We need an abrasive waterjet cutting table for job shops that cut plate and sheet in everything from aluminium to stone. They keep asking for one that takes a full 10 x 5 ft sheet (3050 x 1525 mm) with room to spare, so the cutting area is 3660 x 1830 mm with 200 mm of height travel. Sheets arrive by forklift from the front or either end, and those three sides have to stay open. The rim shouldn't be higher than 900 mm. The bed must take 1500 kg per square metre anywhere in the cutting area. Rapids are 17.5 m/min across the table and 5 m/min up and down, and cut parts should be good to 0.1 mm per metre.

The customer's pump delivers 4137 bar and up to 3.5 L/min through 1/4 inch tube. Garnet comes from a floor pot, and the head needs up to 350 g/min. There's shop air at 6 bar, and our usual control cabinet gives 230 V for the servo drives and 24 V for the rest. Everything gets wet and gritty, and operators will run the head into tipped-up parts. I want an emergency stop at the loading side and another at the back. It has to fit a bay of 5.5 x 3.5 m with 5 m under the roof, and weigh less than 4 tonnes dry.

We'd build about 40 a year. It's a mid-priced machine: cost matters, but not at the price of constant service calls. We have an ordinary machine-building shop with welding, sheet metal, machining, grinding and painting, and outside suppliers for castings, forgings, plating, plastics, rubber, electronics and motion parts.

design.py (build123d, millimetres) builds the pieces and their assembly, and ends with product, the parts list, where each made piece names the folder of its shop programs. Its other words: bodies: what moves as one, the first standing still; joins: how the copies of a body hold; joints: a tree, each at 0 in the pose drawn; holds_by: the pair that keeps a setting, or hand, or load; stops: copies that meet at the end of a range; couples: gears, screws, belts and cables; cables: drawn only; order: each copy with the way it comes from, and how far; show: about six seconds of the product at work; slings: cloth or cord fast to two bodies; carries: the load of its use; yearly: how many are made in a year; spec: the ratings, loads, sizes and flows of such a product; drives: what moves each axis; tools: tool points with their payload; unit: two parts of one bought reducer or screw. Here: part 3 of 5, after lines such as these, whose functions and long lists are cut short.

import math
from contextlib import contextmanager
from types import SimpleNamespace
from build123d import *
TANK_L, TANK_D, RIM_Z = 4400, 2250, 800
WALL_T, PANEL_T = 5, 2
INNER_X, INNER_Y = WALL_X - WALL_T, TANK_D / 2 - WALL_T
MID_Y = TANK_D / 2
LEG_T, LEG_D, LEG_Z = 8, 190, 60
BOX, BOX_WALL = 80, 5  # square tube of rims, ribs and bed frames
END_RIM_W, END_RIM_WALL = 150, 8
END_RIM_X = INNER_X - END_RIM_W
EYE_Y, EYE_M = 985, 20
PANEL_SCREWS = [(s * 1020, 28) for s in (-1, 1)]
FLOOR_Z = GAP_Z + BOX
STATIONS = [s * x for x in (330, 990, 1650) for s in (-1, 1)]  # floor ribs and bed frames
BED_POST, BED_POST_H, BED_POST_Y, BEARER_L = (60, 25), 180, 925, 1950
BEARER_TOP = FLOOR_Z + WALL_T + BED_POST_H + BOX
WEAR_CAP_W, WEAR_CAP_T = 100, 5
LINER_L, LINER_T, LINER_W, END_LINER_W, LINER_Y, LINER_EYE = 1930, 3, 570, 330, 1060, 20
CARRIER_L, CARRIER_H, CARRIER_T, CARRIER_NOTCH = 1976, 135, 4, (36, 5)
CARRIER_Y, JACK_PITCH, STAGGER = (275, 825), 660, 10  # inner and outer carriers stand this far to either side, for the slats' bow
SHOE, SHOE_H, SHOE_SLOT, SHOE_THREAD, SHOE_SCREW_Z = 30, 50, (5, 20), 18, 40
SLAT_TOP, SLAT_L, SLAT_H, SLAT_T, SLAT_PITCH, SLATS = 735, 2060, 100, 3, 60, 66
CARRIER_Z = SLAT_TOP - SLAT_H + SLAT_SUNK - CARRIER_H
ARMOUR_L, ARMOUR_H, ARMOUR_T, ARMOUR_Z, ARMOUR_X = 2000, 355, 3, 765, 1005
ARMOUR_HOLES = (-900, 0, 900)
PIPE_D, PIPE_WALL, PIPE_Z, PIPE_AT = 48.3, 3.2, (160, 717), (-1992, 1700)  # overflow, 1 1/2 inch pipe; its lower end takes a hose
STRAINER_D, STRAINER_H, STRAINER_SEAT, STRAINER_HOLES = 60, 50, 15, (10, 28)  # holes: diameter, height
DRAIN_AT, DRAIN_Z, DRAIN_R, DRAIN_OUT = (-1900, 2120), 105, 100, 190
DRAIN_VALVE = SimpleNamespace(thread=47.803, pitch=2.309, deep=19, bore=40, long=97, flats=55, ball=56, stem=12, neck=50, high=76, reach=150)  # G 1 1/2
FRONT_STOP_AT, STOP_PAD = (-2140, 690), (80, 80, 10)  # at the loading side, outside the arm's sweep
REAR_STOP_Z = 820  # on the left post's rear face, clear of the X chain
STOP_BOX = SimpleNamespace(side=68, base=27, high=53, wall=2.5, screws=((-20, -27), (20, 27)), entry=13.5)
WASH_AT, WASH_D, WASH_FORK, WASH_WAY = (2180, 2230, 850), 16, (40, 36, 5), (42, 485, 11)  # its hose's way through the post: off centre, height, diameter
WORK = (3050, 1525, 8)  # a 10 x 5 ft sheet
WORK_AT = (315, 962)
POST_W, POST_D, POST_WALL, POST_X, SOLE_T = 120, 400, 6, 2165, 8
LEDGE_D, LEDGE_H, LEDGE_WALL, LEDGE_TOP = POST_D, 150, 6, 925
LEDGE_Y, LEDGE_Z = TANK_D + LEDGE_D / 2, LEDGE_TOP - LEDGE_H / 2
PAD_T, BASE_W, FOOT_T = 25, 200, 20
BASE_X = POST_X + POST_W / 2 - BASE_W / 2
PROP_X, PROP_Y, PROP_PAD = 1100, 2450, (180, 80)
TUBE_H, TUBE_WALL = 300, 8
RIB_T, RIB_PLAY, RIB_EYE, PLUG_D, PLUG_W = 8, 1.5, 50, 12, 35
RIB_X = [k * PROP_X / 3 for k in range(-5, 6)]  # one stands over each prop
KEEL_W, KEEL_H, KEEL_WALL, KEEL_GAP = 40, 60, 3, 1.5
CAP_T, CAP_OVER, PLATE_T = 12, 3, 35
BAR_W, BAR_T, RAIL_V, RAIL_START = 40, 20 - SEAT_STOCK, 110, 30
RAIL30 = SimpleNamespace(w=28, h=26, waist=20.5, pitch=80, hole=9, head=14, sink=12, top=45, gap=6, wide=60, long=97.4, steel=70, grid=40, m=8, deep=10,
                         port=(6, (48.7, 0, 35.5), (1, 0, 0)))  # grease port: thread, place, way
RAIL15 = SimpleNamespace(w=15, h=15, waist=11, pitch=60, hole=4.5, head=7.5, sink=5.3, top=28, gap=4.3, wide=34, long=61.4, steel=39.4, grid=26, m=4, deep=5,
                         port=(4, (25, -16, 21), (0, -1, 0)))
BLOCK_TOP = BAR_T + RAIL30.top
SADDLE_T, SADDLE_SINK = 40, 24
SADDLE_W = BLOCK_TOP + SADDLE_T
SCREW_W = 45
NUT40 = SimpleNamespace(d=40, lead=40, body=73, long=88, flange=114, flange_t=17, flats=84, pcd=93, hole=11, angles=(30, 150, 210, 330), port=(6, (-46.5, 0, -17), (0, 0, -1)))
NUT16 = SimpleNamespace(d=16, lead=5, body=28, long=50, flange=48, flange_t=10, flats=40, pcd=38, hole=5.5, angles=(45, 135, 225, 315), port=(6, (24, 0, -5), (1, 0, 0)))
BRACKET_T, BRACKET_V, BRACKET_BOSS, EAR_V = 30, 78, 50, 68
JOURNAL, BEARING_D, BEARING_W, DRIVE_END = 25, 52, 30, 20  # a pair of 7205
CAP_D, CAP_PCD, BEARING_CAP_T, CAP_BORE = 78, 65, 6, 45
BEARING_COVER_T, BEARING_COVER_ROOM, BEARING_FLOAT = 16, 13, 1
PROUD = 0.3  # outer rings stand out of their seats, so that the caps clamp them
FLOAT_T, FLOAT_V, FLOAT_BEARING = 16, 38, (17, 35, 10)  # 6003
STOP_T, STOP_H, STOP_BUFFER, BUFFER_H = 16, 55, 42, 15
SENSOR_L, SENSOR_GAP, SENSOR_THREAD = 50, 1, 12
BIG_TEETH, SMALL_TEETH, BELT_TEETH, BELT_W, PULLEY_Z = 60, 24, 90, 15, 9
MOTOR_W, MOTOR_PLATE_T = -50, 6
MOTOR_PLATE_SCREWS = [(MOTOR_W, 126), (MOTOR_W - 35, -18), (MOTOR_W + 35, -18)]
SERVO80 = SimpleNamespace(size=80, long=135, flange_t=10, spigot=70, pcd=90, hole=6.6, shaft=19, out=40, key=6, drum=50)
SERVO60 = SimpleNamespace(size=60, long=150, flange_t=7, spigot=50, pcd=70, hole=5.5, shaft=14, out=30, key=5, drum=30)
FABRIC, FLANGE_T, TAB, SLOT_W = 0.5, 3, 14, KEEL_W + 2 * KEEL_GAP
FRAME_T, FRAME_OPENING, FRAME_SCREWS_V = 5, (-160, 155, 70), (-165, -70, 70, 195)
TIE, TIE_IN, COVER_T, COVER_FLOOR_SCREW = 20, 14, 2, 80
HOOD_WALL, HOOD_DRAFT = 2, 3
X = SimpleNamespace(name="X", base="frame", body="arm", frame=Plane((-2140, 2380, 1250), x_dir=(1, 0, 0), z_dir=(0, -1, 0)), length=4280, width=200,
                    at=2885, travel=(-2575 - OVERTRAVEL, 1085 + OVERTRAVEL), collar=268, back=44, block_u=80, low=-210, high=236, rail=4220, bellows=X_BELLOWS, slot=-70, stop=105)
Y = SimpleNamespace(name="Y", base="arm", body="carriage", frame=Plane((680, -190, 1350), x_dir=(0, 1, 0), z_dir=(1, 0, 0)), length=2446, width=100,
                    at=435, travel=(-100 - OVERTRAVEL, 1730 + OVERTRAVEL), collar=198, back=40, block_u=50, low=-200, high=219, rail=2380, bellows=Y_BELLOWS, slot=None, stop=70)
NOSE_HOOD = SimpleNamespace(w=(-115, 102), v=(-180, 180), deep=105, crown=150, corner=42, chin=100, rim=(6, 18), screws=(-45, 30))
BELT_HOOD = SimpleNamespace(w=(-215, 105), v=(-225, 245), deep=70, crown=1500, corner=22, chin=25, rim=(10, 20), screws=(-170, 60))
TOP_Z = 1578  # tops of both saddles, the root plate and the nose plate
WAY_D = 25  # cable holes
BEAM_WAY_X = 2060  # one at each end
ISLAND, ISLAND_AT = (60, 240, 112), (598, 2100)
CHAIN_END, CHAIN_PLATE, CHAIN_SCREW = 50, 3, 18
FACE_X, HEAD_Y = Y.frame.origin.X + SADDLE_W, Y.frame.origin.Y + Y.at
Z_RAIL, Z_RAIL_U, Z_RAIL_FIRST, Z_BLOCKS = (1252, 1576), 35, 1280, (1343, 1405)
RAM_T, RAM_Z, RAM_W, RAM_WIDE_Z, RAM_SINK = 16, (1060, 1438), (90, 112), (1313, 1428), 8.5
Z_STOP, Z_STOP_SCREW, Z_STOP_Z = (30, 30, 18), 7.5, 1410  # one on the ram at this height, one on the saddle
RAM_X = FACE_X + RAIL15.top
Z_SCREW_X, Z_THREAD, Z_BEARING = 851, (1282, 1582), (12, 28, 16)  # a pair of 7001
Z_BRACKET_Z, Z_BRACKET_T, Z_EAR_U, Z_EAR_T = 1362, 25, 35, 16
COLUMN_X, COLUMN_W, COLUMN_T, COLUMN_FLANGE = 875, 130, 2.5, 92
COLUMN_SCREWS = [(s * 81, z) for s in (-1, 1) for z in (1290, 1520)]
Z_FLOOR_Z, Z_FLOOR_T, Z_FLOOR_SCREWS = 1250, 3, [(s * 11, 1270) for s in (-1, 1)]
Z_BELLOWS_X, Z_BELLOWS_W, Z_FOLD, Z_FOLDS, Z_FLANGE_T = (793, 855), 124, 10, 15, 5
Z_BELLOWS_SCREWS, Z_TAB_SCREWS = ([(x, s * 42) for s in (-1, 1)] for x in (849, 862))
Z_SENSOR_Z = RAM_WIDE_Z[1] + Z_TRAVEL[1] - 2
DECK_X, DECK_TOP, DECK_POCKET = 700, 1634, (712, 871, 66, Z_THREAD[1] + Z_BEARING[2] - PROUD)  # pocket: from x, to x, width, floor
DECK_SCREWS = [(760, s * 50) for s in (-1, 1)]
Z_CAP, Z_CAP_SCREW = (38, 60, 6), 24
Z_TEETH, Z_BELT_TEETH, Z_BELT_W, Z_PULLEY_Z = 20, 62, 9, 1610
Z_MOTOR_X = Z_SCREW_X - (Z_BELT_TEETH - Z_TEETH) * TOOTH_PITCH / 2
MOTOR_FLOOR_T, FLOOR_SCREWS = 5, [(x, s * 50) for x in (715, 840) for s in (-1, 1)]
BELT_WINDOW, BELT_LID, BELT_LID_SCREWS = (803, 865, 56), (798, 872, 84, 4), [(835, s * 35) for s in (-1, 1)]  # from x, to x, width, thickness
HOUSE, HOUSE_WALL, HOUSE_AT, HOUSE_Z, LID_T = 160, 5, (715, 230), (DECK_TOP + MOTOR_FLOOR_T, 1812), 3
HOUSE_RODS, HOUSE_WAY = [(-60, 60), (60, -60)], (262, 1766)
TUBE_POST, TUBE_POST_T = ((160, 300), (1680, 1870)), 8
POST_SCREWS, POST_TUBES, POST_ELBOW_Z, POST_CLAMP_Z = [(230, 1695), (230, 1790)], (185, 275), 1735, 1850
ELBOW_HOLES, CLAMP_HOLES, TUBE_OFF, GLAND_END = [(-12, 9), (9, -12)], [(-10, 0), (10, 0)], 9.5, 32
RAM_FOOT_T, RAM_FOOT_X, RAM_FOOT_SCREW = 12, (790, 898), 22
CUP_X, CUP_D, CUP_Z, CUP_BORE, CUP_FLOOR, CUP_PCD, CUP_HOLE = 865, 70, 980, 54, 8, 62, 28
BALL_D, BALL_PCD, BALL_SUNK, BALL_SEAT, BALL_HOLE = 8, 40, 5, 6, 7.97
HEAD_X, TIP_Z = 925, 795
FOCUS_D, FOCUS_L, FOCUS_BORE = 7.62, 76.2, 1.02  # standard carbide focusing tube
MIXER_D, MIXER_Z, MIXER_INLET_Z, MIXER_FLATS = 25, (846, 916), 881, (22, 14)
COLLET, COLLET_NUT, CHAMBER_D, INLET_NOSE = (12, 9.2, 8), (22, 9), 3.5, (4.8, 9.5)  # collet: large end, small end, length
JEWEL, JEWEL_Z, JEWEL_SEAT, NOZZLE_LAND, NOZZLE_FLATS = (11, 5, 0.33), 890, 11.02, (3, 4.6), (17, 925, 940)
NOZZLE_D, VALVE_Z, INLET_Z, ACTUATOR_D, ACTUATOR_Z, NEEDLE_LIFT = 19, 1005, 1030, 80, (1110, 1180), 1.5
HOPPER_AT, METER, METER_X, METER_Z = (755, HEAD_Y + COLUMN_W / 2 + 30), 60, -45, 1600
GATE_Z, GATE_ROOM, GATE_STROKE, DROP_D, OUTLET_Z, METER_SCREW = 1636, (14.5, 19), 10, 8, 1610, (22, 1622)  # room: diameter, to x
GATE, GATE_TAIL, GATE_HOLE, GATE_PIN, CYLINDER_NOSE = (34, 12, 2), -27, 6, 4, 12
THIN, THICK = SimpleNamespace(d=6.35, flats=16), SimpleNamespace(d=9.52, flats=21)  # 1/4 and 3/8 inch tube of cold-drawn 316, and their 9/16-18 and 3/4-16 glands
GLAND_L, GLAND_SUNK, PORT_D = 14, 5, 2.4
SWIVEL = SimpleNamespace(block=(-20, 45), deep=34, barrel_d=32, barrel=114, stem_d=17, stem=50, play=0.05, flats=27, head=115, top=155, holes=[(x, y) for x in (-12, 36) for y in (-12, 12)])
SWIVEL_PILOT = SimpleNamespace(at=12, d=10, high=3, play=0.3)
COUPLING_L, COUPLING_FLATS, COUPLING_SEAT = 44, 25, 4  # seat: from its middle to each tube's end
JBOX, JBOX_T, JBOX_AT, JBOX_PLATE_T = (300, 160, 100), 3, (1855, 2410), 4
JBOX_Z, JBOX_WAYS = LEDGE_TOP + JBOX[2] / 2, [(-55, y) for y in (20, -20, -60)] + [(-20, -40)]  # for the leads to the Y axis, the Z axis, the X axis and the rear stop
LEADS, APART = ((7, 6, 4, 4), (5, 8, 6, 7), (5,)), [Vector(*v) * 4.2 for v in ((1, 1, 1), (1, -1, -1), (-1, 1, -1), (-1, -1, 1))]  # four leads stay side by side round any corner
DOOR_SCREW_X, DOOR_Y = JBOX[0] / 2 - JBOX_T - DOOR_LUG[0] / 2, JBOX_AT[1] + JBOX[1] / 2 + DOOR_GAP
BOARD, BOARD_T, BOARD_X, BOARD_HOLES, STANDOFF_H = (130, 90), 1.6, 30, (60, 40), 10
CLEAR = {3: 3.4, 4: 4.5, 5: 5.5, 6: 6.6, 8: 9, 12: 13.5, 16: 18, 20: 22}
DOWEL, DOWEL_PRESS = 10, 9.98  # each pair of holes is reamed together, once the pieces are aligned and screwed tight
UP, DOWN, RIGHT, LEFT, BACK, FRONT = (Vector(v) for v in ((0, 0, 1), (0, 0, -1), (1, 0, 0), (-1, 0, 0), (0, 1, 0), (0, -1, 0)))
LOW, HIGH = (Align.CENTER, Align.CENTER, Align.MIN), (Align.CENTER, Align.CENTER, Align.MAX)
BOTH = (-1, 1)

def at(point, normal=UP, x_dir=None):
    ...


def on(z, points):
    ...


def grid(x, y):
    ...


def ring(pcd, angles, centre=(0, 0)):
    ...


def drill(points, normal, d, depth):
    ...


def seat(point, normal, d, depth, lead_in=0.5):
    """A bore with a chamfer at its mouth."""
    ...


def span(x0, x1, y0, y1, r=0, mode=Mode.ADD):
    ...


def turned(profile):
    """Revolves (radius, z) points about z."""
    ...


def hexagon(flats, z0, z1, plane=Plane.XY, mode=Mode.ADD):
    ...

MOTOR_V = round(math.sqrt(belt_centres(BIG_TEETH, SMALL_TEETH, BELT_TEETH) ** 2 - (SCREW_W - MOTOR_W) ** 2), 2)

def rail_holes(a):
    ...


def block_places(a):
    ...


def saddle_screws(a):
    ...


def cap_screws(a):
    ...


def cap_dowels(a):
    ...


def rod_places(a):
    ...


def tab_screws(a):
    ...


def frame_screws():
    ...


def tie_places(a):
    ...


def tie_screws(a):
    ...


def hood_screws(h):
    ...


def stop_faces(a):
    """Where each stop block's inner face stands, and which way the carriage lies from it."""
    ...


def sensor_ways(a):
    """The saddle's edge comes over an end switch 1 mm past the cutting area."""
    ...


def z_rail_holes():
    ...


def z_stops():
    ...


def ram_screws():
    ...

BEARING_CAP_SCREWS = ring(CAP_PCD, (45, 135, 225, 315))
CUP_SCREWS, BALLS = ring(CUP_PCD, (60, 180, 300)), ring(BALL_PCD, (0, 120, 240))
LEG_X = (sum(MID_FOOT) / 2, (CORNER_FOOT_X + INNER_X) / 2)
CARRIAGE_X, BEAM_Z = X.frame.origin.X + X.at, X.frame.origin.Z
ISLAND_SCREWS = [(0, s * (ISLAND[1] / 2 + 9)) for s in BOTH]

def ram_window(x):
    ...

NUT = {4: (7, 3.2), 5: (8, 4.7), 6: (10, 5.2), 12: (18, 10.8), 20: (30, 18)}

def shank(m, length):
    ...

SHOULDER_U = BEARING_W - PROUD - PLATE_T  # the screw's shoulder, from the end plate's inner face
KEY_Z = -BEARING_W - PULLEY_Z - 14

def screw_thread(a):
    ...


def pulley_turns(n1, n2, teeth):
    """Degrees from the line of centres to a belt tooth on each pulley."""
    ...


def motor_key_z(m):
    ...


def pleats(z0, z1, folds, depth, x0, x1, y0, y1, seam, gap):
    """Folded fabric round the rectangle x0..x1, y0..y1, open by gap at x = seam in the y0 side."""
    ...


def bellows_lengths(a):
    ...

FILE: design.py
def make_z_bellows():
    length, t = Z_FLOOR_Z - Z_FLOOR_T - RAM_Z[0], Z_FLANGE_T
    x0, x1, half = Z_BELLOWS_X[0] - CUP_X, Z_BELLOWS_X[1] - CUP_X, Z_BELLOWS_W / 2
    with BuildPart() as bellows:
        add(pleats(t, length - t, Z_FOLDS, Z_FOLD, x0, x1, -half, half, x0 + 12, 0.2))
        for z, front, holes, d in ((0, Z_TAB_SCREWS[0][0] + 7 - CUP_X, Z_TAB_SCREWS, CLEAR[4]), (length - t, x1, Z_BELLOWS_SCREWS, 4)):
            with BuildSketch(Plane.XY.offset(z)):
                span(x0, front, -half, half)
                ram_window(CUP_X)
                span(x1, x1 + 20, -32, 32, mode=Mode.SUBTRACT)  # room for a spanner at the crash switch
                with Locations(*[(x - CUP_X, u) for x, u in holes]):
                    Circle(d / 2, mode=Mode.SUBTRACT)
            extrude(amount=t)
    return bellows.part


def make_chain(c, moving):
    # origin at the middle of the bow, which bulges toward +x; both runs go toward -x
    lower, upper = abs(c.loop - c.fixed), abs(c.loop - c.moving)
    bend, half = math.pi * c.radius, c.high / 2

    def place(s):
        turn = min(max((s - lower) / c.radius, 0), math.pi)
        x = min(s - lower, 0) - max(s - lower - bend, 0) + c.radius * math.sin(turn)
        return Location((x, -c.radius * math.cos(turn)), math.degrees(turn))

    count = round((lower + bend + upper - 2 * CHAIN_END) / c.link)
    pitch = (lower + bend + upper - 2 * CHAIN_END) / count
    with BuildPart() as chain:
        with BuildSketch(Plane.XY.offset(c.wide / 2 - 5), Plane.XY.offset(-c.wide / 2)):
            with BuildLine():
                for r in (c.radius + half, c.radius - half):
                    Line((-lower, -r), (0, -r))
                    ThreePointArc((0, -r), (r, 0), (0, r))
                    Line((0, r), (-upper, r))
                Line((-lower, -c.radius - half), (-lower, half - c.radius))
                Line((-upper, c.radius + half), (-upper, c.radius - half))
            make_face()
            with Locations(*[place(CHAIN_END + k * pitch) for k in range(count + 1)]):
                Circle(3, mode=Mode.SUBTRACT)  # hinge pin
                with Locations((0, half), (0, -half)):
                    Rectangle(5, 5, rotation=45, mode=Mode.SUBTRACT)
        extrude(amount=5)
        with BuildSketch():
            with Locations(*[place(CHAIN_END + (k + 0.5) * pitch) for k in range(count)]), Locations((0, half - 2), (0, 2 - half)):
                Rectangle(0.5 * pitch, 2.5)  # crossbars
            span(-lower, CHAIN_END - 5 - lower, -c.radius - half, CHAIN_PLATE - c.radius - half)
            span(-upper, CHAIN_END - 5 - upper, c.radius - half, CHAIN_PLATE + c.radius - half)
        extrude(amount=c.wide / 2 - 5, both=True)
        drill([(CHAIN_END / 2 - run, y - half, s * CHAIN_SCREW) for run, y in ((lower, -c.radius), (upper, c.radius)) for s in BOTH], FRONT, CLEAR[5], CHAIN_PLATE)
        split(bisect_by=Plane((0, half - c.radius + (12.5 if moving else 12), 0), z_dir=BACK), keep=Keep.TOP if moving else Keep.BOTTOM)
    return chain.part


def gland(point, way, tube=THIN):
    """A gland for coned and threaded tube, on a face that looks along way."""
    hexagon(tube.flats, 0, GLAND_L, Plane(point, z_dir=way))
    drill([Vector(point) + way * GLAND_L], way, tube.d + 0.05, GLAND_SUNK + 1)


def make_pressure_elbow():
    with BuildPart() as elbow:
        with Locations((-1, -1)):
            Box(38, 38, 19, align=LOW)
        for way in (RIGHT, BACK):
            gland(way * (GLAND_END - GLAND_L) + UP * TUBE_OFF, way)
            drill([way * GLAND_END + UP * TUBE_OFF], way, PORT_D, GLAND_END + 2)
        drill(on(0, ELBOW_HOLES), DOWN, CLEAR[5], 19)
    return elbow.part

def make_swivel_body():
    s, pilot, side = SWIVEL, SWIVEL_PILOT, GLAND_END - GLAND_L
    axis, inlet = UP * s.deep / 2, Vector(0, GLAND_END - GLAND_SUNK, TUBE_OFF)
    with BuildPart() as body:
        with BuildSketch():
            span(*s.block, -side, side)
        extrude(amount=s.deep)
        with Locations((pilot.at, 0)):
            Cylinder((pilot.d - pilot.play) / 2, pilot.high, align=HIGH)
        chamfer(body.edges().group_by(Axis.Z)[0], 0.8)
        with Locations(at(axis, RIGHT)):
            Cylinder(s.barrel_d / 2, s.barrel, align=LOW)
        gland((0, side, TUBE_OFF), BACK)
        seat(axis + RIGHT * s.barrel, RIGHT, s.stem_d, s.barrel - s.stem)
        drill([axis + RIGHT * s.stem], RIGHT, PORT_D + 0.6, s.stem + PORT_D)
        drill([inlet], inlet - axis, PORT_D, (inlet - axis).length)
        drill(on(0, s.holes), DOWN, CLEAR[5], s.deep)
    return body.part


def make_swivel_spindle():
    s = SWIVEL
    with BuildPart() as spindle:
        with Locations((0, 0, s.stem)):
            Cylinder((s.stem_d - s.play) / 2, s.head - s.stem, align=LOW)
        hexagon(s.flats, s.head, s.top - GLAND_L)
        gland((0, 0, s.top - GLAND_L), UP, THICK)
        Hole(PORT_D / 2, s.top)
    return spindle.part


def make_whip_coupling():
    with BuildPart() as coupling:
        hexagon(COUPLING_FLATS, -COUPLING_L / 2, COUPLING_L / 2)
        for way, tube in ((DOWN, THICK), (UP, THIN)):
            gland(way * COUPLING_L / 2, way, tube)
            drill([way * COUPLING_SEAT], -way, tube.d, COUPLING_L)
        Hole(PORT_D / 2)
    return coupling.part


def make_tube_clamp():
    with BuildPart() as clamp:
        Box(34, 28, 19, align=LOW)
        fillet(clamp.edges().filter_by(Axis.Z), 4)
        drill([(0, 14, TUBE_OFF)], BACK, 6.4, 28)
        drill(on(0, CLAMP_HOLES), DOWN, CLEAR[5], 19)
    return clamp.part


SEAT_Z, PISTON_Z, ACTUATOR_ROOF = 19, 120, 160  # above the valve's underside


def make_water_valve():
    z0, z1, r = ACTUATOR_Z[0] - VALVE_Z, ACTUATOR_Z[1] - VALVE_Z, ACTUATOR_D / 2
    with BuildPart() as valve:
        Box(36, 36, 50, align=LOW)
        chamfer(valve.edges().filter_by(Axis.Z), 3)
        turned([(0, 50), (15, 50), (15, z0 - 22), (21, z0 - 22), (21, z0), (r - 4, z0), (r, z0 + 4), (r, z1 - 20), (r - 1.5, z1 - 19), (r, z1 - 18), (r, z1 - 3), (r - 3, z1),
                (6, z1), (6, z1 + 16), (0, z1 + 16)])
        gland((18, 0, INLET_Z - VALVE_Z), RIGHT)
        drill([(GLAND_END, 0, INLET_Z - VALVE_Z)], RIGHT, PORT_D, GLAND_END)
        drill([(0, 0, 0)], DOWN, 16, 12)
        drill([(0, 0, 0)], DOWN, 1.6, SEAT_Z)
        drill([(0, 0, SEAT_Z)], DOWN, 6, 14)
        drill([(0, 0, SEAT_Z)], DOWN, 3.04, PISTON_Z - SEAT_Z)
        drill([(0, 0, PISTON_Z - 1)], DOWN, 64, ACTUATOR_ROOF - PISTON_Z + 1)
    return valve.part


def make_valve_needle():
    top = ACTUATOR_ROOF - NEEDLE_LIFT
    with BuildPart() as needle:
        turned([(0, SEAT_Z), (1.5, SEAT_Z), (1.5, PISTON_Z), (31.95, PISTON_Z), (31.95, PISTON_Z + 10), (6, PISTON_Z + 10), (6, top), (0, top)])
    return needle.part


NOZZLE_Z = JEWEL_Z + JEWEL[1]


def make_nozzle_tube():
    # a narrow land at its foot seals on the jewel's mount
    low, high, r, (bore, land), (flats, z0, z1) = MIXER_Z[1] + 0.5 - NOZZLE_Z, VALVE_Z - 0.5 - NOZZLE_Z, NOZZLE_D / 2, NOZZLE_LAND, NOZZLE_FLATS
    with BuildPart() as tube:
        turned([(bore / 2, 0), (land / 2, 0), (6, 5), (8, 5), (8, low), (r - 0.5, low), (r, low + 0.5), (r, high - 0.5), (r - 0.5, high), (8, high), (8, high + 11.5), (7, high + 12.5),
                (bore / 2, high + 12.5)])
        with Locations(*[(s * (flats + r) / 2, 0, z0 - NOZZLE_Z) for s in BOTH]):
            Box(r, NOZZLE_D, z1 - z0, align=LOW, mode=Mode.SUBTRACT)
    return tube.part


def make_jewel():
    with BuildPart() as jewel:
        turned([(1, 0), (JEWEL[0] / 2, 0), (JEWEL[0] / 2, JEWEL[1]), (JEWEL[2] / 2, JEWEL[1]), (JEWEL[2] / 2, JEWEL[1] - 0.5), (1, JEWEL[1] - 1.5)])
    return jewel.part


def make_focusing_tube():
    r, bore = FOCUS_D / 2, FOCUS_BORE / 2
    with BuildPart() as tube:
        turned([(bore, 0), (1.8, 0), (r, 6), (r, FOCUS_L), (2, FOCUS_L), (bore, FOCUS_L - 7)])
    return tube.part


def make_wear_insert():
    # the carbide mixing chamber, between jewel and focusing tube; the garnet inlet's nose keeps it in place
    z0, r = TIP_Z + FOCUS_L, FOCUS_D / 2
    with BuildPart() as insert:
        Cylinder(r, JEWEL_Z - z0, align=LOW)
        Hole(CHAMBER_D / 2)
        drill([(0, r, MIXER_INLET_Z - z0)], BACK, INLET_NOSE[0] + 0.1, r)
    return insert.part


def make_collet():
    large, small, long = COLLET
    with BuildPart() as collet:
        turned([(FOCUS_D / 2, 0), (large / 2, 0), (small / 2, -long), (FOCUS_D / 2, -long)])
        with Locations((large / 2, 0, 0)):
            Box(large, 1, long, align=HIGH, mode=Mode.SUBTRACT)
    return collet.part


def make_collet_nut():
    # z = 0 is the mixing body's lower end
    (large, small, long), (d, half) = COLLET, COLLET_NUT
    cone = lambda z: ((large + (large - small) * z / long) / 2, z)
    with BuildPart() as nut:
        turned([cone(-half), (d / 2 - 3, -half), (d / 2, 3 - half), (d / 2, half), (8, half), (8, -1), cone(-1)])
    return nut.part


def make_garnet_inlet():
    d, long = INLET_NOSE
    with BuildPart() as barb:
        turned([(0, -long), (d / 2, -long), (d / 2, -6), (3, -5.4), (3, 0), (4.2, 0), (4.2, 16), (3.6, 20), (0, 20)])
        hexagon(10, 0, 5)
        Hole(CHAMBER_D / 2)
    return barb.part


def make_ring(outside, inside, long):
    with BuildPart() as piece:
        Cylinder(outside / 2, long, align=LOW)
        Hole(inside / 2)
    return piece.part


def make_feed_screw():
    with BuildPart() as screw:
        turned(shank(6, 25) + [(11.5, 0), (12, 0.5), (12, 4.5), (11.5, 5), (0, 5)])
    return screw.part


def make_hose_elbow():
    with BuildPart() as elbow:
        turned(shank(10, 8) + [(0, 0)])
        Box(14, 14, 20, align=LOW)
        with Locations(at((0, 0, 13), LEFT)):
            Cylinder(4.2, 24, align=LOW)
        drill([(0, 0, -8)], DOWN, 6, 25)
        drill([(-24, 0, 13)], LEFT, 5.5, 24)
    return elbow.part


def grommet(wall, d=WAY_D):
    """A flange on z = 0, a neck through the wall and a ring behind it."""
    r, flange = d / 2, 0.6 * d
    turned([(0, 2), (flange, 2), (flange, 0), (r + 0.1, 0), (r + 0.1, -wall), (r + 0.8, -wall), (r + 0.8, -wall - 1.5), (0, -wall - 1.5)])


def make_grommet(wall, d=WAY_D):
    # slit, so that it goes round leads that are already laid
    with BuildPart() as rubber:
        grommet(wall, d)
        Hole(0.42 * d)
    return rubber.part


def make_lead_entry(leads):
    # a split plug that seals round each lead, in the junction box's floor
    with BuildPart() as rubber:
        grommet(JBOX_T + LEDGE_WALL)
        for d, shift in zip(leads, APART):
            with Locations((shift.X, shift.Y)):
                Hole(d / 2)
    return rubber.part


def make_vent_filter():
    with BuildPart() as vent:
        turned(shank(10, 7) + [(6, 0), (6, 5), (4.5, 24), (0, 24)])
        hexagon(13, 0, 5)
        drill([(0, 0, -7)], DOWN, 6.5, 28)
    return vent.part


def make_union(hose, m, flats):
    with BuildPart() as union:
        turned(shank(m, 20) + [(m / 2 - 1, 0), (m / 2 - 1, 16), (0, 16)])
        hexagon(flats, 0, 5)
        Hole(hose / 2)
    return union.part


def make_panel_nut(m, flats, high=5):
    with BuildPart() as nut:
        hexagon(flats, 0, high)
        Hole(m / 2)
    return nut.part


CYLINDER_L, CYLINDER_PORTS, CYLINDER_ROOM = 67, (14, 58), (30, 48)  # from the meter body's face


def make_gate_cylinder():
    # the nose screws in along -z; the rod comes out of it
    with BuildPart() as barrel:
        turned(shank(16, CYLINDER_NOSE) + [(8, 6), (10, 6), (10, CYLINDER_L - 1), (9, CYLINDER_L), (0, CYLINDER_L)])
        with Locations(*[at((0, 0, z), BACK) for z in CYLINDER_PORTS]):
            Cylinder(4, 20, align=LOW)  # push-in ports
        drill([(0, 0, -CYLINDER_NOSE)], DOWN, 6.05, CYLINDER_NOSE + CYLINDER_ROOM[0])
        drill([(0, 0, CYLINDER_ROOM[0])], DOWN, 16, CYLINDER_ROOM[1] - CYLINDER_ROOM[0])
    return barrel.part


def make_gate_piston():
    tail, top = METER_X - GATE_TAIL, CYLINDER_ROOM[1]
    crown, end = CYLINDER_ROOM[0] + GATE_STROKE, tail - 2 * GATE_PIN
    with BuildPart() as rod:
        turned([(0, end), (5, end), (5, tail + 4), (3, tail + 4), (3, crown), (7.97, crown), (7.97, top), (0, top)])
        with Locations((0, 0, tail)):
            Box(12, GATE[2] + 0.05, tail - end, align=HIGH, mode=Mode.SUBTRACT)  # clevis
        drill([(0, 5, tail - GATE_PIN)], BACK, 1.98, 10)
    return rod.part


def make_ball():
    with BuildPart() as ball:
        Sphere(BALL_D / 2)
    return ball.part


def make_valve_island():
    wide, long, high = ISLAND
    with BuildPart() as island:
        Box(wide - 10, long + 36, 4, align=LOW)
        Box(wide, long, high - 42, align=LOW)
        with Locations((0, -long / 4 + 10, 0)):
            Box(wide - 8, long / 2 - 30, high - 14, align=LOW)  # valves
        with Locations((0, long / 4, 0)):
            Box(wide, long / 2, high, align=LOW)  # input module and filter
        fillet(island.edges().filter_by(Axis.Y).group_by(Axis.Z)[-1], 12)
        drill(on(0, ISLAND_SCREWS), DOWN, CLEAR[5], 4)
    return island.part


def make_socket():
    # panel face at z = 0; the cabinet's plug goes on the M23 x 1 barrel
    with BuildPart() as socket:
        turned(shank(20, 12) + [(11.5, 0), (11.5, 26), (9.5, 26), (9.5, 10), (0, 10)])
        hexagon(25, 0, 6)
        with Locations((9.5, 0, 10)):
            Box(2.4, 2, 16, align=LOW)  # key
    return socket.part


TOOTHED_T = 0.7


def make_toothed_washer():
    # as pressed flat
    with BuildPart() as washer:
        Cylinder(5.5, TOOTHED_T, align=LOW)
        Hole(3.2)
        with PolarLocations(5.5, 12):
            Box(2.2, 0.6, 4 * TOOTHED_T, mode=Mode.SUBTRACT)
    return washer.part


def make_earth_lug():
    with BuildPart() as lug:
        with BuildSketch():
            Circle(5.5)
            span(0, 12, -2.5, 2.5)
            Circle(3.2, mode=Mode.SUBTRACT)
        extrude(amount=1)
        with Locations(at((9, 0, 2.5), RIGHT)):
            Cylinder(2.4, 8, align=LOW)
    return lug.part


def make_stop_button():
    with BuildPart() as button:
        turned([(0, -47), (10.5, -47), (10.5, -13), (11, -13), (11, 0), (14.75, 0), (14.75, 11), (9, 11), (9, 20), (20, 20), (20, 31), (13, 39), (0, 39)])
    return button.part


def make_standoff():
    with BuildPart() as post:
        hexagon(5.5, 0, STANDOFF_H)
        turned(shank(3, JBOX_PLATE_T) + [(0, 0)])
        drill([(0, 0, STANDOFF_H)], UP, 3, 6)
    return post.part


# ================================================================ where each copy stands, in the order of assembly
PLACES, BODIES, JOINS, STEPS, STANDARD = {}, {"frame": []}, [], [[]], {}
WORLD = Location()


def place(piece, body, places):
    """Notes copies of a piece on a body, and returns their names."""
    known = PLACES.setdefault(piece, [])
    names = [f"{piece}-{len(known) + k + 1}" for k in range(len(places))]
    known += places
    BODIES.setdefault(body, []).extend(names)
    return names


def xyz(v):
    return [round(c, 3) + 0 for c in Vector(v)]


def turn(frame, way):
    return (frame * Location(way)).position - frame.position


def step(names, way=None, travel=0, **words):
    STEPS[-1].append({"put": list(names), **({"from": xyz(way), "travel": travel} if way else {}), **words})
    return names


def fit(piece, body, places, way=None, travel=0, **words):
    return step(place(piece, body, places), way, travel, **words)


def fit_each(piece, body, places, way, travel):
    return [fit(piece, body, [p], way, travel)[0] for p in places]


@contextmanager
def group(name, way=None, travel=0, **words):
    STEPS.append([])
    yield
    steps = STEPS.pop()
    STEPS[-1].append({"group": name, "steps": steps})
    step(["@" + name], way, travel, **words)


def join(how, these, those):
    JOINS.extend([a, b, how] for a in these for b in those)


def join_pairs(how, these, those):
    JOINS.extend([a, b, how] for a, b in zip(these, those))


KINDS = {"Screw": "ISO4762 M", "Button screw": "ISO7380 M", "Stud": "ROD M", "Set screw": "ISO4026 M", "Nut": "ISO4032 M", "Dome nut": "DIN1587 M", "Dowel": "ISO2338 "}


# Screws, studs and nuts are stainless, but for these of class 12.9. Studs, set screws and all screws on what moves go in with thread-locker.
UNDER_BELLOWS = ("Screw M8x25", "Screw M8x30", "Screw M10x40")


def fasten(kind, size, body, points, normal, frame=WORLD, travel=None, path=None):
    """Standard fasteners at points of a frame; they come from the side that the normal points to."""
    code = "x".join(map(str, size))
    piece = f"{kind} {'' if kind == 'Dowel' else 'M'}{code}"
    STANDARD[piece] = {"bought": KINDS[kind] + code}
    if kind != "Dowel" and piece not in UNDER_BELLOWS:
        STANDARD[piece]["material"] = "stainless steel 304"
    places = [frame * at(p, normal) for p in points]
    return fit(piece, body, places, path=path) if path else fit(piece, body, places, turn(frame, normal), travel or size[-1] + 4)


def lay_grommets(walls, thick, body, points, normal):
    join("press", walls, fit(f"Grommet {thick}", body, [at(p, normal) for p in points], normal, thick + 4))


def lay_nipples(unit, body, places):
    # greased with the bellows' flanges, or the column cover, taken off
    m, point, way = unit.port
    for where in places:
        fit(f"Grease nipple M{m}", body, [where * at(point, way)], turn(where, way), m + 2)


def weld_junction_box(ledge):
    f = "frame"
    box = fit("Junction box", f, [Pos(*JBOX_AT, JBOX_Z)], UP, 20)
    front = fit("Junction front", f, [at((JBOX_AT[0], JBOX_AT[1] - JBOX[1] / 2, JBOX_Z), FRONT, RIGHT)], FRONT, 10)
    lugs = fit("Door lug", f, [at((JBOX_AT[0] + s * DOOR_SCREW_X, DOOR_Y, JBOX_Z), BACK, RIGHT) for s in BOTH], BACK, 25)
    join("weld", box, ledge + front + lugs)


STOP_FRAME = at((FRONT_STOP_AT[0], -STOP_PAD[2], FRONT_STOP_AT[1]), FRONT, RIGHT)
REAR_STOP_FRAME = at((-POST_X, TANK_D + POST_D + STOP_PAD[2], REAR_STOP_Z), BACK, LEFT)
DRAIN_VALVE_AT = (DRAIN_AT[0], DRAIN_AT[1] + DRAIN_OUT + DRAIN_VALVE.long / 2 - DRAIN_VALVE.deep + 1, DRAIN_Z)


def lay_stop(side, where, way):
    f, b = "frame", STOP_BOX
    fit("Stop box", f, [where], way, 10)
    fasten("Screw", (4, 12), f, on(b.wall, b.screws), UP, where, 40)
    fit("Cable gland", f, [where * at((0, -b.side / 2, b.entry), FRONT)], DOWN, 12)
    with group(f"{side} stop box lid", way, 30):
        fit("Stop box lid", f, [where])
        fit("Stop button", f, [where * Pos(0, 0, b.high)], way, 55)
        fit("Stop button nut", f, [where * at((0, 0, b.high - b.wall), DOWN)], -way, 48)


def lay_tank():
    f = "frame"
    xs = [k * INNER_X / 4 for k in (-3, -1, 1, 3)]
    floor = fit("Drain plate", f, [Pos(xs[0], MID_Y, FLOOR_Z)]) + fit_each("Floor plate", f, [Pos(x, MID_Y, FLOOR_Z) for x in xs[1:]], UP, 20)
    join_pairs("weld", floor, floor[1:])
    under = lambda x: [floor[int(2 * x / INNER_X + 2)]]
    rib_xs = STATIONS + [s * x for x in LEG_X for s in BOTH]
    ribs = fit("Floor rib", f, [at((x, MID_Y, FLOOR_Z - BOX / 2), UP, BACK) for x in rib_xs], DOWN, 20)
    rows = [MID_Y + s * (INNER_Y - LEG_D / 2) for s in BOTH]
    middle, corner = ([(s * x, y) for s in BOTH for y in rows] for x in LEG_X)
    join_pairs("weld", fit("Foot block", f, [Pos(*p, LEG_Z + LEG_T) for p in middle + corner], DOWN, 20), [ribs[rib_xs.index(x)] for x, _ in middle + corner])
    legs = fit("Middle leg", f, [Pos(*p, LEG_Z) for p in middle], DOWN, 20) + fit("Corner leg", f, [Pos(*p, LEG_Z) for p in corner], DOWN, 20)
    for name, x in zip(ribs + legs, rib_xs + [p[0] for p in middle + corner]):
        join("weld", [name], under(x))
    walls = {(s, t): fit("Long wall", f, [at((0, MID_Y + t * (INNER_Y + WALL_T / 2), 0), FRONT * s, RIGHT * s)], BACK * t, 20) for t in BOTH for s in BOTH}
    ends = {s: fit("End wall", f, [at((s * (INNER_X + WALL_T / 2), MID_Y, 0), RIGHT * s, BACK * s)], RIGHT * s, 20) for s in BOTH}
    for (s, t), wall in walls.items():
        join("weld", wall, ends[s] + [p for p, x in zip(floor, xs) if x * s > 0] + [r for r, x in zip(ribs, rib_xs) if x * s > 0])
        join("weld", wall, [leg for leg, (x, y) in zip(legs, middle + corner) if x * s > 0 and (y - MID_Y) * t > 0])
    for s in BOTH:
        join("weld", ends[s], under(s * xs[3]))
        join("weld", walls[-1, s], walls[1, s])
    pipe = fit("Overflow pipe", f, [Pos(*PIPE_AT, PIPE_Z[0])], UP, 80)
    join("weld", pipe + fit("Drain bend", f, [Pos(*DRAIN_AT, FLOOR_Z + WALL_T)], DOWN, 10), floor[:1])
    join("weld", walls[-1, -1], fit("Stop pad", f, [STOP_FRAME * Pos(0, 0, -STOP_PAD[2])], FRONT, 10))
    bed_posts = [(x, MID_Y + s * BED_POST_Y) for x in STATIONS for s in BOTH]
    for name, (x, _) in zip(fit("Bed post", f, [Pos(*p, FLOOR_Z + WALL_T) for p in bed_posts], UP, 20), bed_posts):
        join("weld", [name], under(x))
    end_rims = {}
    for s in BOTH:
        x = s * (INNER_X - END_RIM_W / 2)
        with group(f"end rim {s}", UP, 100):
            end_rims[s] = fit("End rim", f, [at((x, MID_Y, RIM_Z - PANEL_T - BOX / 2), UP, BACK * s)])
            for t in BOTH:
                join("weld", end_rims[s], fit("Eye block", f, [at((x, MID_Y + t * EYE_Y, RIM_Z - PANEL_T - END_RIM_WALL), UP, BACK * t)], BACK * t, 160))
    for t in BOTH:
        rim = fit("Long rim", f, [at((0, MID_Y + t * (INNER_Y - BOX / 2), RIM_Z - BOX / 2), UP, LEFT * t)], UP, 100)
        join("weld", rim, walls[-1, t] + walls[1, t] + end_rims[-1] + end_rims[1])
        join("weld", end_rims[t], ends[t] + walls[t, -1] + walls[t, 1])

    posts = fit("Post", f, [Pos(s * POST_X, TANK_D + POST_D / 2, SOLE_T) for s in BOTH], BACK, 20)
    join_pairs("weld", posts, [walls[s, 1][0] for s in BOTH])
    join("weld", posts[:1], fit("Stop pad", f, [REAR_STOP_FRAME * Pos(0, 0, -STOP_PAD[2])], BACK, 10))
    join_pairs("weld", posts, fit("Post sole", f, [Pos(s * POST_X, TANK_D + POST_D / 2) for s in BOTH], BACK, 420))
    ledge = fit("Ledge", f, [Pos(0, LEDGE_Y, LEDGE_Z)], UP, 170)
    plates = fit("Base plate", f, [at((s * BASE_X, TANK_D + POST_D / 2, LEDGE_TOP + PAD_T / 2), UP * s, RIGHT * s) for s in BOTH], UP, 20)
    join_pairs("weld", posts, plates)
    join("weld", ledge, posts + plates + fit("Prop pad", f, [Pos(s * PROP_X, PROP_Y, LEDGE_TOP + PAD_T / 2) for s in BOTH], UP, 20))
    weld_junction_box(ledge)
    fork = fit("Wash fork", f, [Pos(*WASH_AT)], FRONT, 10)
    join("weld", fork, posts[1:])

    for k, p in enumerate(middle + corner):
        with group(f"foot {k + 1}", DOWN, 60):
            fit("Levelling foot", f, [Pos(*p)])
            fasten("Nut", (20,), f, on(LEG_Z - NUT[20][1], [p]), UP, travel=70)
    for s in BOTH:
        fit("End panel", f, [at((s * TANK_L / 2, MID_Y, 0), UP, RIGHT * s)], RIGHT * s, 180)
        fasten("Button screw", (5, 10), f, [(s * TANK_L / 2, MID_Y + y, z) for y, z in PANEL_SCREWS], RIGHT * s)
    step(place("Drain valve", f, [at(DRAIN_VALVE_AT, UP, BACK)]) + place("Drain handle", "drain", [Pos(*DRAIN_VALVE_AT)]), BACK, 25)
    lay_stop("front", STOP_FRAME, FRONT)
    lay_stop("rear", REAR_STOP_FRAME, BACK)
    for way, y in ((FRONT, TANK_D), (BACK, TANK_D + POST_D)):
        join("press", posts[1:], fit("Hose grommet", f, [at((POST_X + WASH_WAY[0], y, WASH_WAY[1]), way)], way, 10))
    join("rests", fit("Wash nozzle", f, [Pos(*WASH_AT) * Pos(0, 0, WASH_FORK[2])], UP, 30), fork)
    bays = [(x + JACK_PITCH / 2, LINER_W) for x in sorted(STATIONS)[:-1]] + [(max(STATIONS) + (JACK_PITCH - LINER_W + END_LINER_W) / 2, END_LINER_W)]
    for x, wide in bays:
        plate = fit("Floor liner" if wide == LINER_W else "End liner", f, [at((x, LINER_Y, FLOOR_Z + WALL_T), UP, BACK)], UP, 600)
        join("rests", plate, dict.fromkeys(under(x - wide / 2) + under(x + wide / 2)))
    fit("Bed bearer", f, [at((x, MID_Y, BEARER_TOP - BOX / 2), UP, BACK) for x in STATIONS], UP, 400)
    fit("Wear cap", f, [at((x, MID_Y, BEARER_TOP), UP, BACK) for x in STATIONS], UP, 320)
    fasten("Screw", (12, 110), f, on(BEARER_TOP + WEAR_CAP_T, bed_posts), UP)
    fit("Eye bolt", f, [at((x, MID_Y + y, RIM_Z), UP, BACK) for x, y in grid(INNER_X - END_RIM_W / 2, EYE_Y)], UP, 35)
    for t in BOTH:
        long = [at((s * ARMOUR_X, MID_Y + t * (INNER_Y - BOX), ARMOUR_Z), FRONT * t, RIGHT * t) for s in BOTH]
        for p in long + [at((t * END_RIM_X, MID_Y, ARMOUR_Z), LEFT * t, FRONT * t)]:
            fit("Armour plate", f, [p], UP, 380)
            fasten("Button screw", (5, 10), f, [(x, 0, ARMOUR_T) for x in ARMOUR_HOLES], UP, p)
    shoe_z, jacks = CARRIER_Z + CARRIER_NOTCH[1] + SHOE_SLOT[1] - SHOE_H, [(x, MID_Y + s * y) for x in STATIONS for s in BOTH for y in CARRIER_Y]
    fasten("Stud", (12, 150), f, on(shoe_z + SHOE_THREAD - 1, jacks), UP, travel=110)
    fasten("Nut", (12,), f, on(BEARER_TOP + WEAR_CAP_T, jacks), UP, travel=60)
    fasten("Nut", (12,), f, on(BEARER_TOP - BOX, jacks), DOWN, path=[[0, 0, -25], [100, 0, 0], [0, 0, 450]])
    fit("Carrier shoe", f, [Pos(*p, shoe_z) for p in jacks], UP, 22)
    rows = [(MID_Y + t * y, way) for t in BOTH for y, way in zip(CARRIER_Y, (1, -1))]
    carriers = {s: [] for s in BOTH}
    for s, (y, way) in [(s, row) for s in BOTH for row in rows]:
        where = at((s * SLATS * SLAT_PITCH / 4 - way * STAGGER, y, CARRIER_Z), FRONT * way, RIGHT * way)
        carriers[s] += fit("Slat carrier A" if s == way else "Slat carrier B", f, [where], UP, 40)
    fasten("Set screw", (6, 12), f, [(x, y + CARRIER_T / 2 + 12, shoe_z + SHOE_SCREW_Z) for x, y in jacks], BACK)
    join("rests", fit("Strainer", f, [Pos(*PIPE_AT, PIPE_Z[1] - STRAINER_SEAT)], UP, 20), pipe)
    slats = {}
    for s in BOTH:
        xs = [s * (k + 0.5) * SLAT_PITCH for k in range(SLATS // 2 + (s > 0))]  # one more stands on the cutting area's right edge
        names = fit("Slat", f, [at((x, MID_Y, SLAT_TOP - SLAT_H), RIGHT, BACK) for x in xs], UP, 60)
        join("rests", names, carriers[s])
        slats.update(zip(names, xs))
    return [name for name, x in slats.items() if abs(x - WORK_AT[0]) < WORK[0] / 2]


def cross(a, u):
    """The plane across an axis at u: x is w, y is v, and z looks toward the drive end."""
    return a.frame.location * at((u, 0, 0), LEFT, UP)


def bearing(piece, turning, standing, where, way, travel):
    return step(place(f"{piece} inner ring", turning, [where]) + place(f"{piece} outer ring", standing, [where]), way, travel)


def lay_key(body, shaft, d, w, z):
    return fit(f"Key {w}", body, [shaft * Pos(d / 2 - 0.6 * w, 0, z)], turn(shaft, RIGHT), 5)


def lay_pulley(piece, body, where, bore, way=UP):
    with group(f"pulley of the {body}", turn(where, way), 35):
        pulley = fit(piece, body, [where])
        fasten("Set screw", (4, 6), body, [(0, bore / 2 + 6, 4)], BACK, where, travel=20)
    return pulley[0]


ROOT = X.frame.location * Pos(X.at, 0, SADDLE_W)
BELT_LINE = math.degrees(math.atan2(MOTOR_V, MOTOR_W - SCREW_W))
BIG_TURN, SMALL_TURN = (BELT_LINE + t for t in pulley_turns(BIG_TEETH, SMALL_TEETH, BELT_TEETH))


def lay_frame(a, s):
    """One of the two frames that carry the bellows' inner ends, with its bushes."""
    local, inner = a.frame.location, a.at + s * (a.collar / 2 - FRAME_T)
    with group(f"{a.name} frame {s}", a.frame.x_dir * (s if a is X else -1), a.length - inner + 30 if a is X and s > 0 else inner + 30):
        frame = fit(f"{a.name} frame", a.body, [cross(a, inner + FRAME_T * (s > 0))])
        join("snap", frame, fit("Rod bush", a.body, [local * at((inner, v, w), LEFT * s, FRONT) for w, v in rod_places(a)], a.frame.x_dir * -s, 10))

def lay_axis(a):
    """The welded tube with its rails, carriage, screw and belt drive."""
    local, along, up, out = a.frame.location, a.frame.x_dir, a.frame.y_dir, a.frame.z_dir
    base, body, n, spindle, rotor = a.base, a.body, a.name, f"{a.name} screw", f"{a.name} rotor"
    tube = fit("Beam" if a is X else "Arm", base, [local * Pos(CAP_T, 0, 0)])
    if a is X:
        join("weld", tube, fit("Beam rib", base, [cross(a, x - a.frame.origin.X) * Pos((RIB_PLAY - a.width) / 2, -RIB_PLAY / 2) for x in RIB_X], along, a.length))
    caps = fit("Beam cap" if a is X else "Arm cap", base, [cross(a, CAP_T)], -along, 20)
    if a is X:
        caps += fit("Beam cap", base, [cross(a, a.length)], along, 20)
        keel = fit("Keel", base, [local * Pos(a.length / 2, -(TUBE_H + KEEL_H) / 2, a.slot)], DOWN, 20)
        join("weld", tube, keel)
        lay_grommets(tube, TUBE_WALL + KEEL_WALL, base, [(s * BEAM_WAY_X, a.frame.origin.Y - a.slot, BEAM_Z - TUBE_H / 2 + TUBE_WALL) for s in BOTH], UP)
        lay_grommets(keel, KEEL_WALL, base, [(s * BEAM_WAY_X, a.frame.origin.Y - a.slot, BEAM_Z - TUBE_H / 2 - KEEL_H) for s in BOTH], DOWN)
    else:
        caps += fit("Root plate", base, [ROOT], along, 20)
    middle = RAIL_START + a.rail / 2
    bars = fit(f"{n} rail bar", base, [local * Pos(middle, s * RAIL_V, 0) for s in BOTH], out, 20)
    stops = fit(f"{n} stop block", base, [local * at((u, EAR_V, 0), UP, LEFT * way) for u, way in stop_faces(a)], out, 20)
    join("weld", tube, caps + bars + stops)
    fit(f"{n} rail", base, [local * Pos(middle, s * RAIL_V, BAR_T) for s in BOTH], out, 20)
    fasten("Screw", (8, 30), base, [(middle + u, s * RAIL_V, BAR_T + RAIL30.h - RAIL30.sink) for s in BOTH for u in rail_holes(a)], UP, local, 45)
    a.buffers = []
    for u, way in stop_faces(a):
        a.buffers += fit("Buffer", base, [local * at((u, EAR_V, STOP_BUFFER), RIGHT * way)], along * way, 15)
    fit("Switch", base, [local * at((u, EAR_V, BLOCK_TOP - SENSOR_GAP), DOWN) for u in sensor_ways(a)], out, 45)
    fit("Switch nut", base, [local * Pos(u, EAR_V, STOP_H) for u in sensor_ways(a)], out, 25)
    if a is Y:
        fasten("Stud", (6, 25), base, on(13, rod_places(a)), UP, cross(a, a.length))
        fit("Y rod", base, [cross(a, a.length) * Pos(*p) for p in rod_places(a)], -along, 15)
        fit("Floating block", base, [cross(a, a.length) * Pos(SCREW_W, 0)], out, 60)
        fasten("Screw", (8, 30), base, [(SCREW_W, s * FLOAT_V, FLOAT_T) for s in BOTH], UP, cross(a, a.length))
        lay_frame(a, 1)
    blocks = [local * at((a.at + u, v, BAR_T), UP, RIGHT * u) for u, v in block_places(a)]
    fit("Rail block", body, blocks, -along, a.at + 150)
    lay_nipples(RAIL30, body, blocks)

    shaft = cross(a, SHOULDER_U) * Pos(SCREW_W, 0) * Rot(0, 0, BIG_TURN) * Rot(180, 0, 0)
    with group(f"{n} saddle with bracket", out, 120):
        fit(f"{n} saddle", body, [local * Pos(a.at, 0, BLOCK_TOP)])
        a.bracket = fit("Nut bracket", body, [cross(a, a.at + BRACKET_T / 2) * Pos(SCREW_W, 0)], -out, 30)[0]
        fasten("Screw", (8, 30), body, [(a.at, s * EAR_V, SADDLE_W - SADDLE_SINK) for s in BOTH], UP, local, 60)
    fasten("Screw", (8, 25), body, [(a.at + u, v, SADDLE_W - SADDLE_SINK) for u, v in saddle_screws(a)], UP, local, 55)
    nut = local * at((a.at - BRACKET_T / 2, 0, SCREW_W), RIGHT, BACK)
    with group(f"{n} screw with nut", -along, a.length + 80):
        a.screw, a.nut = step(place(f"{n} ball screw", spindle, [shaft]) + place(f"{n} ball nut", body, [nut]))
        lay_nipples(NUT40, body, [nut])
        if a is Y:
            end = cross(a, SHOULDER_U + screw_thread(a) + FLOAT_BEARING[2]) * Pos(SCREW_W, 0)
            join("press", bearing("Floating bearing", spindle, base, end, along, 15)[:1], [a.screw])
    fasten("Screw", (10, 40), body, [(a.at - BRACKET_T / 2 - NUT40.flange_t, v, SCREW_W + w) for v, w in ring(NUT40.pcd, NUT40.angles)], LEFT, local, a.at + 30)
    lay_frame(a, -1)
    if a is X:
        lay_frame(a, 1)
    for s in BOTH:
        fasten("Button screw", (5, 16), body, [(a.at + s * a.collar / 2, v, w) for w, v in frame_screws()], RIGHT * s, local)
    if a is X:
        fit("X rod", base, [cross(a, a.length) * Pos(*p) for p in rod_places(a)], -along, a.length + 20)
        fit("Screw shim", spindle, [shaft * Pos(0, 0, screw_thread(a))], along, 50)

    drive_face = cross(a, -PLATE_T)
    ends = [("Left end plate" if a is X else "Nose plate", cross(a, 0), drive_face, UP)]
    if a is X:
        ends.append(("Right end plate", cross(a, a.length + PLATE_T), cross(a, a.length + PLATE_T), DOWN))
    for (piece, where, face, normal), cap in zip(ends, caps):
        way, hub = turn(face, normal), face * at((SCREW_W, 0, PROUD * normal.Z), normal, RIGHT)
        plate = fit(piece, base, [where], way, 80)
        fasten("Screw", (12, 35), base, on(-13 * normal.Z, cap_screws(a)), normal, face, 50)
        join("press", plate + [cap], fasten("Dowel", (DOWEL, 45), base, on(-46 * normal.Z, cap_dowels(a)), normal, face))
        fasten("Screw", (6, 40), base, on(-7 * normal.Z, rod_places(a)), normal, face, 50)
        bearing("Thrust bearing", spindle, base, hub * Pos(0, 0, -BEARING_W), way, 75)
        fit("Lock nut M25", spindle, [hub], way, 45)
        lid, thick, long, seated = ("Bearing cap", BEARING_CAP_T, 20, hub) if normal == UP else ("Bearing cover", BEARING_COVER_T, 30, hub * Pos(0, 0, -PROUD))
        fit(lid, base, [seated], way, 45)
        fasten("Button screw", (6, long), base, on(thick, BEARING_CAP_SCREWS), UP, seated)
    motor = drive_face * Pos(MOTOR_W, MOTOR_V)
    with group(f"{n} motor", -along, 150):
        a.motor = step(place("Servo 750 case", base, [motor]) + place("Servo 750 rotor", rotor, [motor * Rot(0, 0, SMALL_TURN)]))
        fit("Motor plate", base, [motor], -along, 45)
        fasten("Screw", (6, 16), base, on(-SERVO80.flange_t, ring(SERVO80.pcd, (45, 135, 225, 315))), DOWN, motor)
        lay_key(rotor, motor * Rot(0, 0, SMALL_TURN), SERVO80.shaft, SERVO80.key, motor_key_z(SERVO80))
        a.small = lay_pulley("Motor pulley", rotor, motor * Pos(0, 0, PULLEY_Z) * Rot(0, 0, SMALL_TURN), SERVO80.shaft)
    lay_key(spindle, shaft, DRIVE_END, 6, KEY_Z)
    a.big = lay_pulley("Screw pulley", spindle, drive_face * Pos(SCREW_W, 0, PULLEY_Z + PROUD) * Rot(0, 0, BIG_TURN), DRIVE_END)
    a.belt = fit("Belt 450", base, [drive_face * Pos(SCREW_W, 0, PULLEY_Z + 10.5 + BELT_W / 2) * Rot(0, 0, BELT_LINE)], in_place="wound")[0]
    fasten("Screw", (6, 20), base, on(MOTOR_PLATE_T, MOTOR_PLATE_SCREWS), UP, drive_face)
    fit("Belt hood" if a is X else "Nose hood", base, [drive_face], -along, 50)
    fasten("Button screw", (5, 10), base, on(HOOD_WALL, hood_screws(BELT_HOOD if a is X else NOSE_HOOD)), UP, drive_face)


def lay_bellows(a):
    fit(f"{a.name} tie bar", a.body, [a.frame.location * Pos(a.at, v, w) for w, v in tie_places(a)], -a.frame.z_dir, 30)
    for s in BOTH:
        fasten("Button screw", (5, 16), a.body, [(a.at + s * a.collar / 2, v, w) for w, v in tie_places(a)], RIGHT * s, a.frame.location)
    a.sleeves = []
    for side, u, long in zip(("drive", "far"), (a.at - a.collar / 2, a.length), bellows_lengths(a)):
        a.sleeves += fit(f"{a.name} {side} bellows", a.base, [cross(a, u)], in_place="opened")
        near, far = (a.body, a.base) if side == "drive" else (a.base, a.body)
        for pair in (tab_screws(a)[:2], tab_screws(a)[2:]):
            fasten("Button screw", (5, 10), near, on(FLANGE_T, pair), UP, cross(a, u), 85 if a is X else None)
            fasten("Button screw", (5, 10), far, on(long - FLANGE_T, pair), DOWN, cross(a, u))


def lay_cover(a):
    fit(f"{a.name} cover", a.body, [a.frame.location * Pos(a.at, 0, 0)], -a.frame.z_dir, a.width + 120)
    places = [(a.at + u, v, -a.width - a.back - COVER_T) for u in tie_screws(a) for _, v in tie_places(a) if a is Y or v > 0]
    fasten("Button screw", (5, 16), a.body, places, DOWN, a.frame.location)


Z = SimpleNamespace(name="Z")


def lay_z_stop(body, x, way, z):
    where = at((x, HEAD_Y, z), way, BACK)
    stop = fit("Z stop", body, [where], way, 10)[0]
    fasten("Screw", (6, 30), body, [(s * Z_STOP_SCREW, 0, Z_STOP[2]) for s in BOTH], UP, where)
    return stop


def lay_z_axis():
    c, r = "carriage", "ram"
    middle = sum(Z_RAIL) / 2
    fit("Z rail", c, [at((FACE_X, HEAD_Y + s * Z_RAIL_U, middle), RIGHT, UP) for s in BOTH], RIGHT, 10)
    fasten("Screw", (4, 16), c, [(FACE_X + RAIL15.h - RAIL15.sink, HEAD_Y + s * Z_RAIL_U, z) for s in BOTH for z in z_rail_holes()], RIGHT, travel=25)
    fit("Column floor", c, [Pos(FACE_X, HEAD_Y, Z_FLOOR_Z)], RIGHT, 30)
    fasten("Button screw", (5, 10), c, [(FACE_X + Z_FLOOR_T, HEAD_Y + u, z) for u, z in Z_FLOOR_SCREWS], RIGHT)
    Z.stops = [lay_z_stop(c, FACE_X, RIGHT, z_stops()[1])]
    turns = [180 + t for t in pulley_turns(Z_TEETH, Z_TEETH, Z_BELT_TEETH)]
    shaft = Pos(Z_SCREW_X, HEAD_Y, Z_THREAD[1]) * Rot(0, 0, turns[0]) * Rot(180, 0, 0)
    nut = at((Z_SCREW_X, HEAD_Y, Z_BRACKET_Z), UP, BACK)
    with group("ram with screw", UP, 530):
        Z.ram = fit("Ram", r, [at((RAM_X, HEAD_Y, RAM_Z[0]), RIGHT, BACK)])[0]
        Z.stops.append(lay_z_stop(r, RAM_X, LEFT, Z_STOP_Z))
        blocks = [at((FACE_X, HEAD_Y + s * Z_RAIL_U, z), RIGHT, UP * s) for s in BOTH for z in Z_BLOCKS]
        fit("Z rail block", r, blocks, LEFT, 10)
        lay_nipples(RAIL15, r, blocks)
        fasten("Screw", (4, 12), r, [(RAM_X + RAM_T - RAM_SINK, HEAD_Y + u, z) for u, z in ram_screws()], RIGHT, travel=34)
        with group("Z screw with bracket", RIGHT, 20):
            Z.screw, Z.nut = step(place("Z ball screw", "Z screw", [shaft]) + place("Z ball nut", r, [nut]))
            lay_nipples(NUT16, r, [nut])
            fit("Z nut bracket", r, [Pos(Z_SCREW_X, HEAD_Y, Z_BRACKET_Z)], UP, 290)
            fasten("Screw", (5, 20), r, on(-NUT16.flange_t, ring(NUT16.pcd, NUT16.angles)), DOWN, nut)
        fasten("Screw", (6, 30), r, [(RAM_X + RAM_T + Z_EAR_T, HEAD_Y + s * Z_EAR_U, Z_BRACKET_Z + Z_BRACKET_T / 2) for s in BOTH], RIGHT)
    Z.deck = fit("Deck", c, [Pos(Z_SCREW_X, HEAD_Y, TOP_Z)], UP, 60)[0]
    fasten("Screw", (8, 60), c, [(x, HEAD_Y + u, DECK_TOP - 12) for x, u in DECK_SCREWS], UP, travel=75)
    bearing("Z bearing", "Z screw", c, Pos(Z_SCREW_X, HEAD_Y, Z_THREAD[1]), UP, 55)
    seat_top = Pos(Z_SCREW_X, HEAD_Y, DECK_POCKET[3] + PROUD)
    fit("Lock nut M12", "Z screw", [seat_top], UP, 40)
    fit("Z bearing cap", c, [seat_top], UP, 40)
    fasten("Screw", (4, 16), c, [(0, s * Z_CAP_SCREW, Z_CAP[2]) for s in BOTH], UP, seat_top, 50)
    lay_key("Z screw", shaft, 10, 3, Z_THREAD[1] - Z_PULLEY_Z - 11)
    Z.big = lay_pulley("Z screw pulley", "Z screw", Pos(Z_SCREW_X, HEAD_Y, Z_PULLEY_Z) * Rot(0, 0, turns[0]), 10)
    motor = at((Z_MOTOR_X, HEAD_Y, HOUSE_Z[0]), DOWN, BACK)
    rotor = Pos(Z_MOTOR_X, HEAD_Y, HOUSE_Z[0]) * Rot(0, 0, turns[1]) * Rot(180, 0, 0)
    with group("Z motor", UP, 35):
        Z.motor = step(place("Servo 400 case", c, [motor]) + place("Servo 400 rotor", "Z rotor", [rotor]))
        fit("Motor floor", c, [Pos(Z_MOTOR_X, HEAD_Y, DECK_TOP)], DOWN, 35)
        fasten("Screw", (5, 12), c, on(-SERVO60.flange_t, ring(SERVO60.pcd, (45, 135, 225, 315))), DOWN, motor)
        lay_key("Z rotor", rotor, SERVO60.shaft, SERVO60.key, motor_key_z(SERVO60))
        Z.small = lay_pulley("Z motor pulley", "Z rotor", Pos(Z_MOTOR_X, HEAD_Y, Z_PULLEY_Z) * Rot(0, 0, turns[1]), SERVO60.shaft, DOWN)
    Z.belt = fit("Belt 310", c, [at((Z_SCREW_X, HEAD_Y, Z_PULLEY_Z + 10.5 + Z_BELT_W / 2), UP, LEFT)], in_place="wound")[0]
    fasten("Button screw", (5, 16), c, [(x, HEAD_Y + u, HOUSE_Z[0]) for x, u in FLOOR_SCREWS], UP)
    fit("Belt lid", c, [Pos(Z_MOTOR_X, HEAD_Y, HOUSE_Z[0])], UP, 10)
    fasten("Button screw", (4, 8), c, [(x, HEAD_Y + u, HOUSE_Z[0] + BELT_LID[3]) for x, u in BELT_LID_SCREWS], UP)

    foot = Pos(CUP_X, HEAD_Y, RAM_Z[0] - RAM_FOOT_T)
    Z.sleeves = fit("Z bellows", c, [Pos(CUP_X, HEAD_Y, RAM_Z[0])], in_place="opened")
    fasten("Button screw", (4, 8), c, [(x, HEAD_Y + u, Z_FLOOR_Z) for x, u in Z_BELLOWS_SCREWS], UP)
    with group("ram foot", DOWN, 10):
        fit("Ram foot", r, [foot])
        lay_breakaway()
        fasten("Screw", (4, 20), r, on(RAM_FOOT_T - 5, CUP_SCREWS), UP, foot, 30)
    fasten("Screw", (6, 20), r, [(RAM_X + RAM_T / 2 - CUP_X, s * RAM_FOOT_SCREW, 7) for s in BOTH], DOWN, foot, 30)
    fasten("Screw", (4, 16), r, [(x, HEAD_Y + u, RAM_Z[0] + Z_FLANGE_T) for x, u in Z_TAB_SCREWS], UP)
    fit("Column cover", c, [Pos(FACE_X, HEAD_Y, Z_FLOOR_Z - Z_FLOOR_T)], RIGHT, 100)
    fasten("Button screw", (5, 10), c, [(FACE_X + COLUMN_T, HEAD_Y + u, z) for u, z in COLUMN_SCREWS], RIGHT)
    fit("Switch", c, [at((RAM_X + RAM_T / 2, HEAD_Y + RAM_W[1] / 2 + SENSOR_GAP, Z_SENSOR_Z), BACK)], BACK, 15)
    fit("Switch nut", c, [at((RAM_X + RAM_T / 2, HEAD_Y + COLUMN_W / 2, Z_SENSOR_Z), BACK)], BACK, 45)

    rods = [(HOUSE_AT[0] + x, HOUSE_AT[1] + y) for x, y in HOUSE_RODS]
    fasten("Stud", (5, 190), c, on(HOUSE_Z[1] + 8, rods), UP, travel=15)
    fit("Motor house", c, [Pos(*HOUSE_AT, HOUSE_Z[0])], UP, 190)
    lay_grommets(["Motor house-1"], HOUSE_WALL, c, [(HOUSE_AT[0] - HOUSE / 2, *HOUSE_WAY)], LEFT)
    fit("House lid", c, [Pos(*HOUSE_AT, HOUSE_Z[1])], UP, 15)
    fasten("Dome nut", (5,), c, on(HOUSE_Z[1] + LID_T, rods), UP)
    wall = HOUSE_AT[0] + HOUSE / 2
    fit("Tube post", c, [at((wall, TUBE_POST[0][0], TUBE_POST[1][0]), RIGHT, BACK)], RIGHT, 10)
    fasten("Button screw", (5, 16), c, [(wall + TUBE_POST_T, y, z) for y, z in POST_SCREWS], RIGHT)
    near, far = POST_TUBES
    lay_tube_fittings(c, *[at((wall + TUBE_POST_T, near, z), RIGHT, BACK) for z in (POST_ELBOW_Z, POST_CLAMP_Z)])
    lay_swivel("post swivel", c, at((wall + TUBE_POST_T, far, POST_ELBOW_Z), RIGHT, UP), 40)
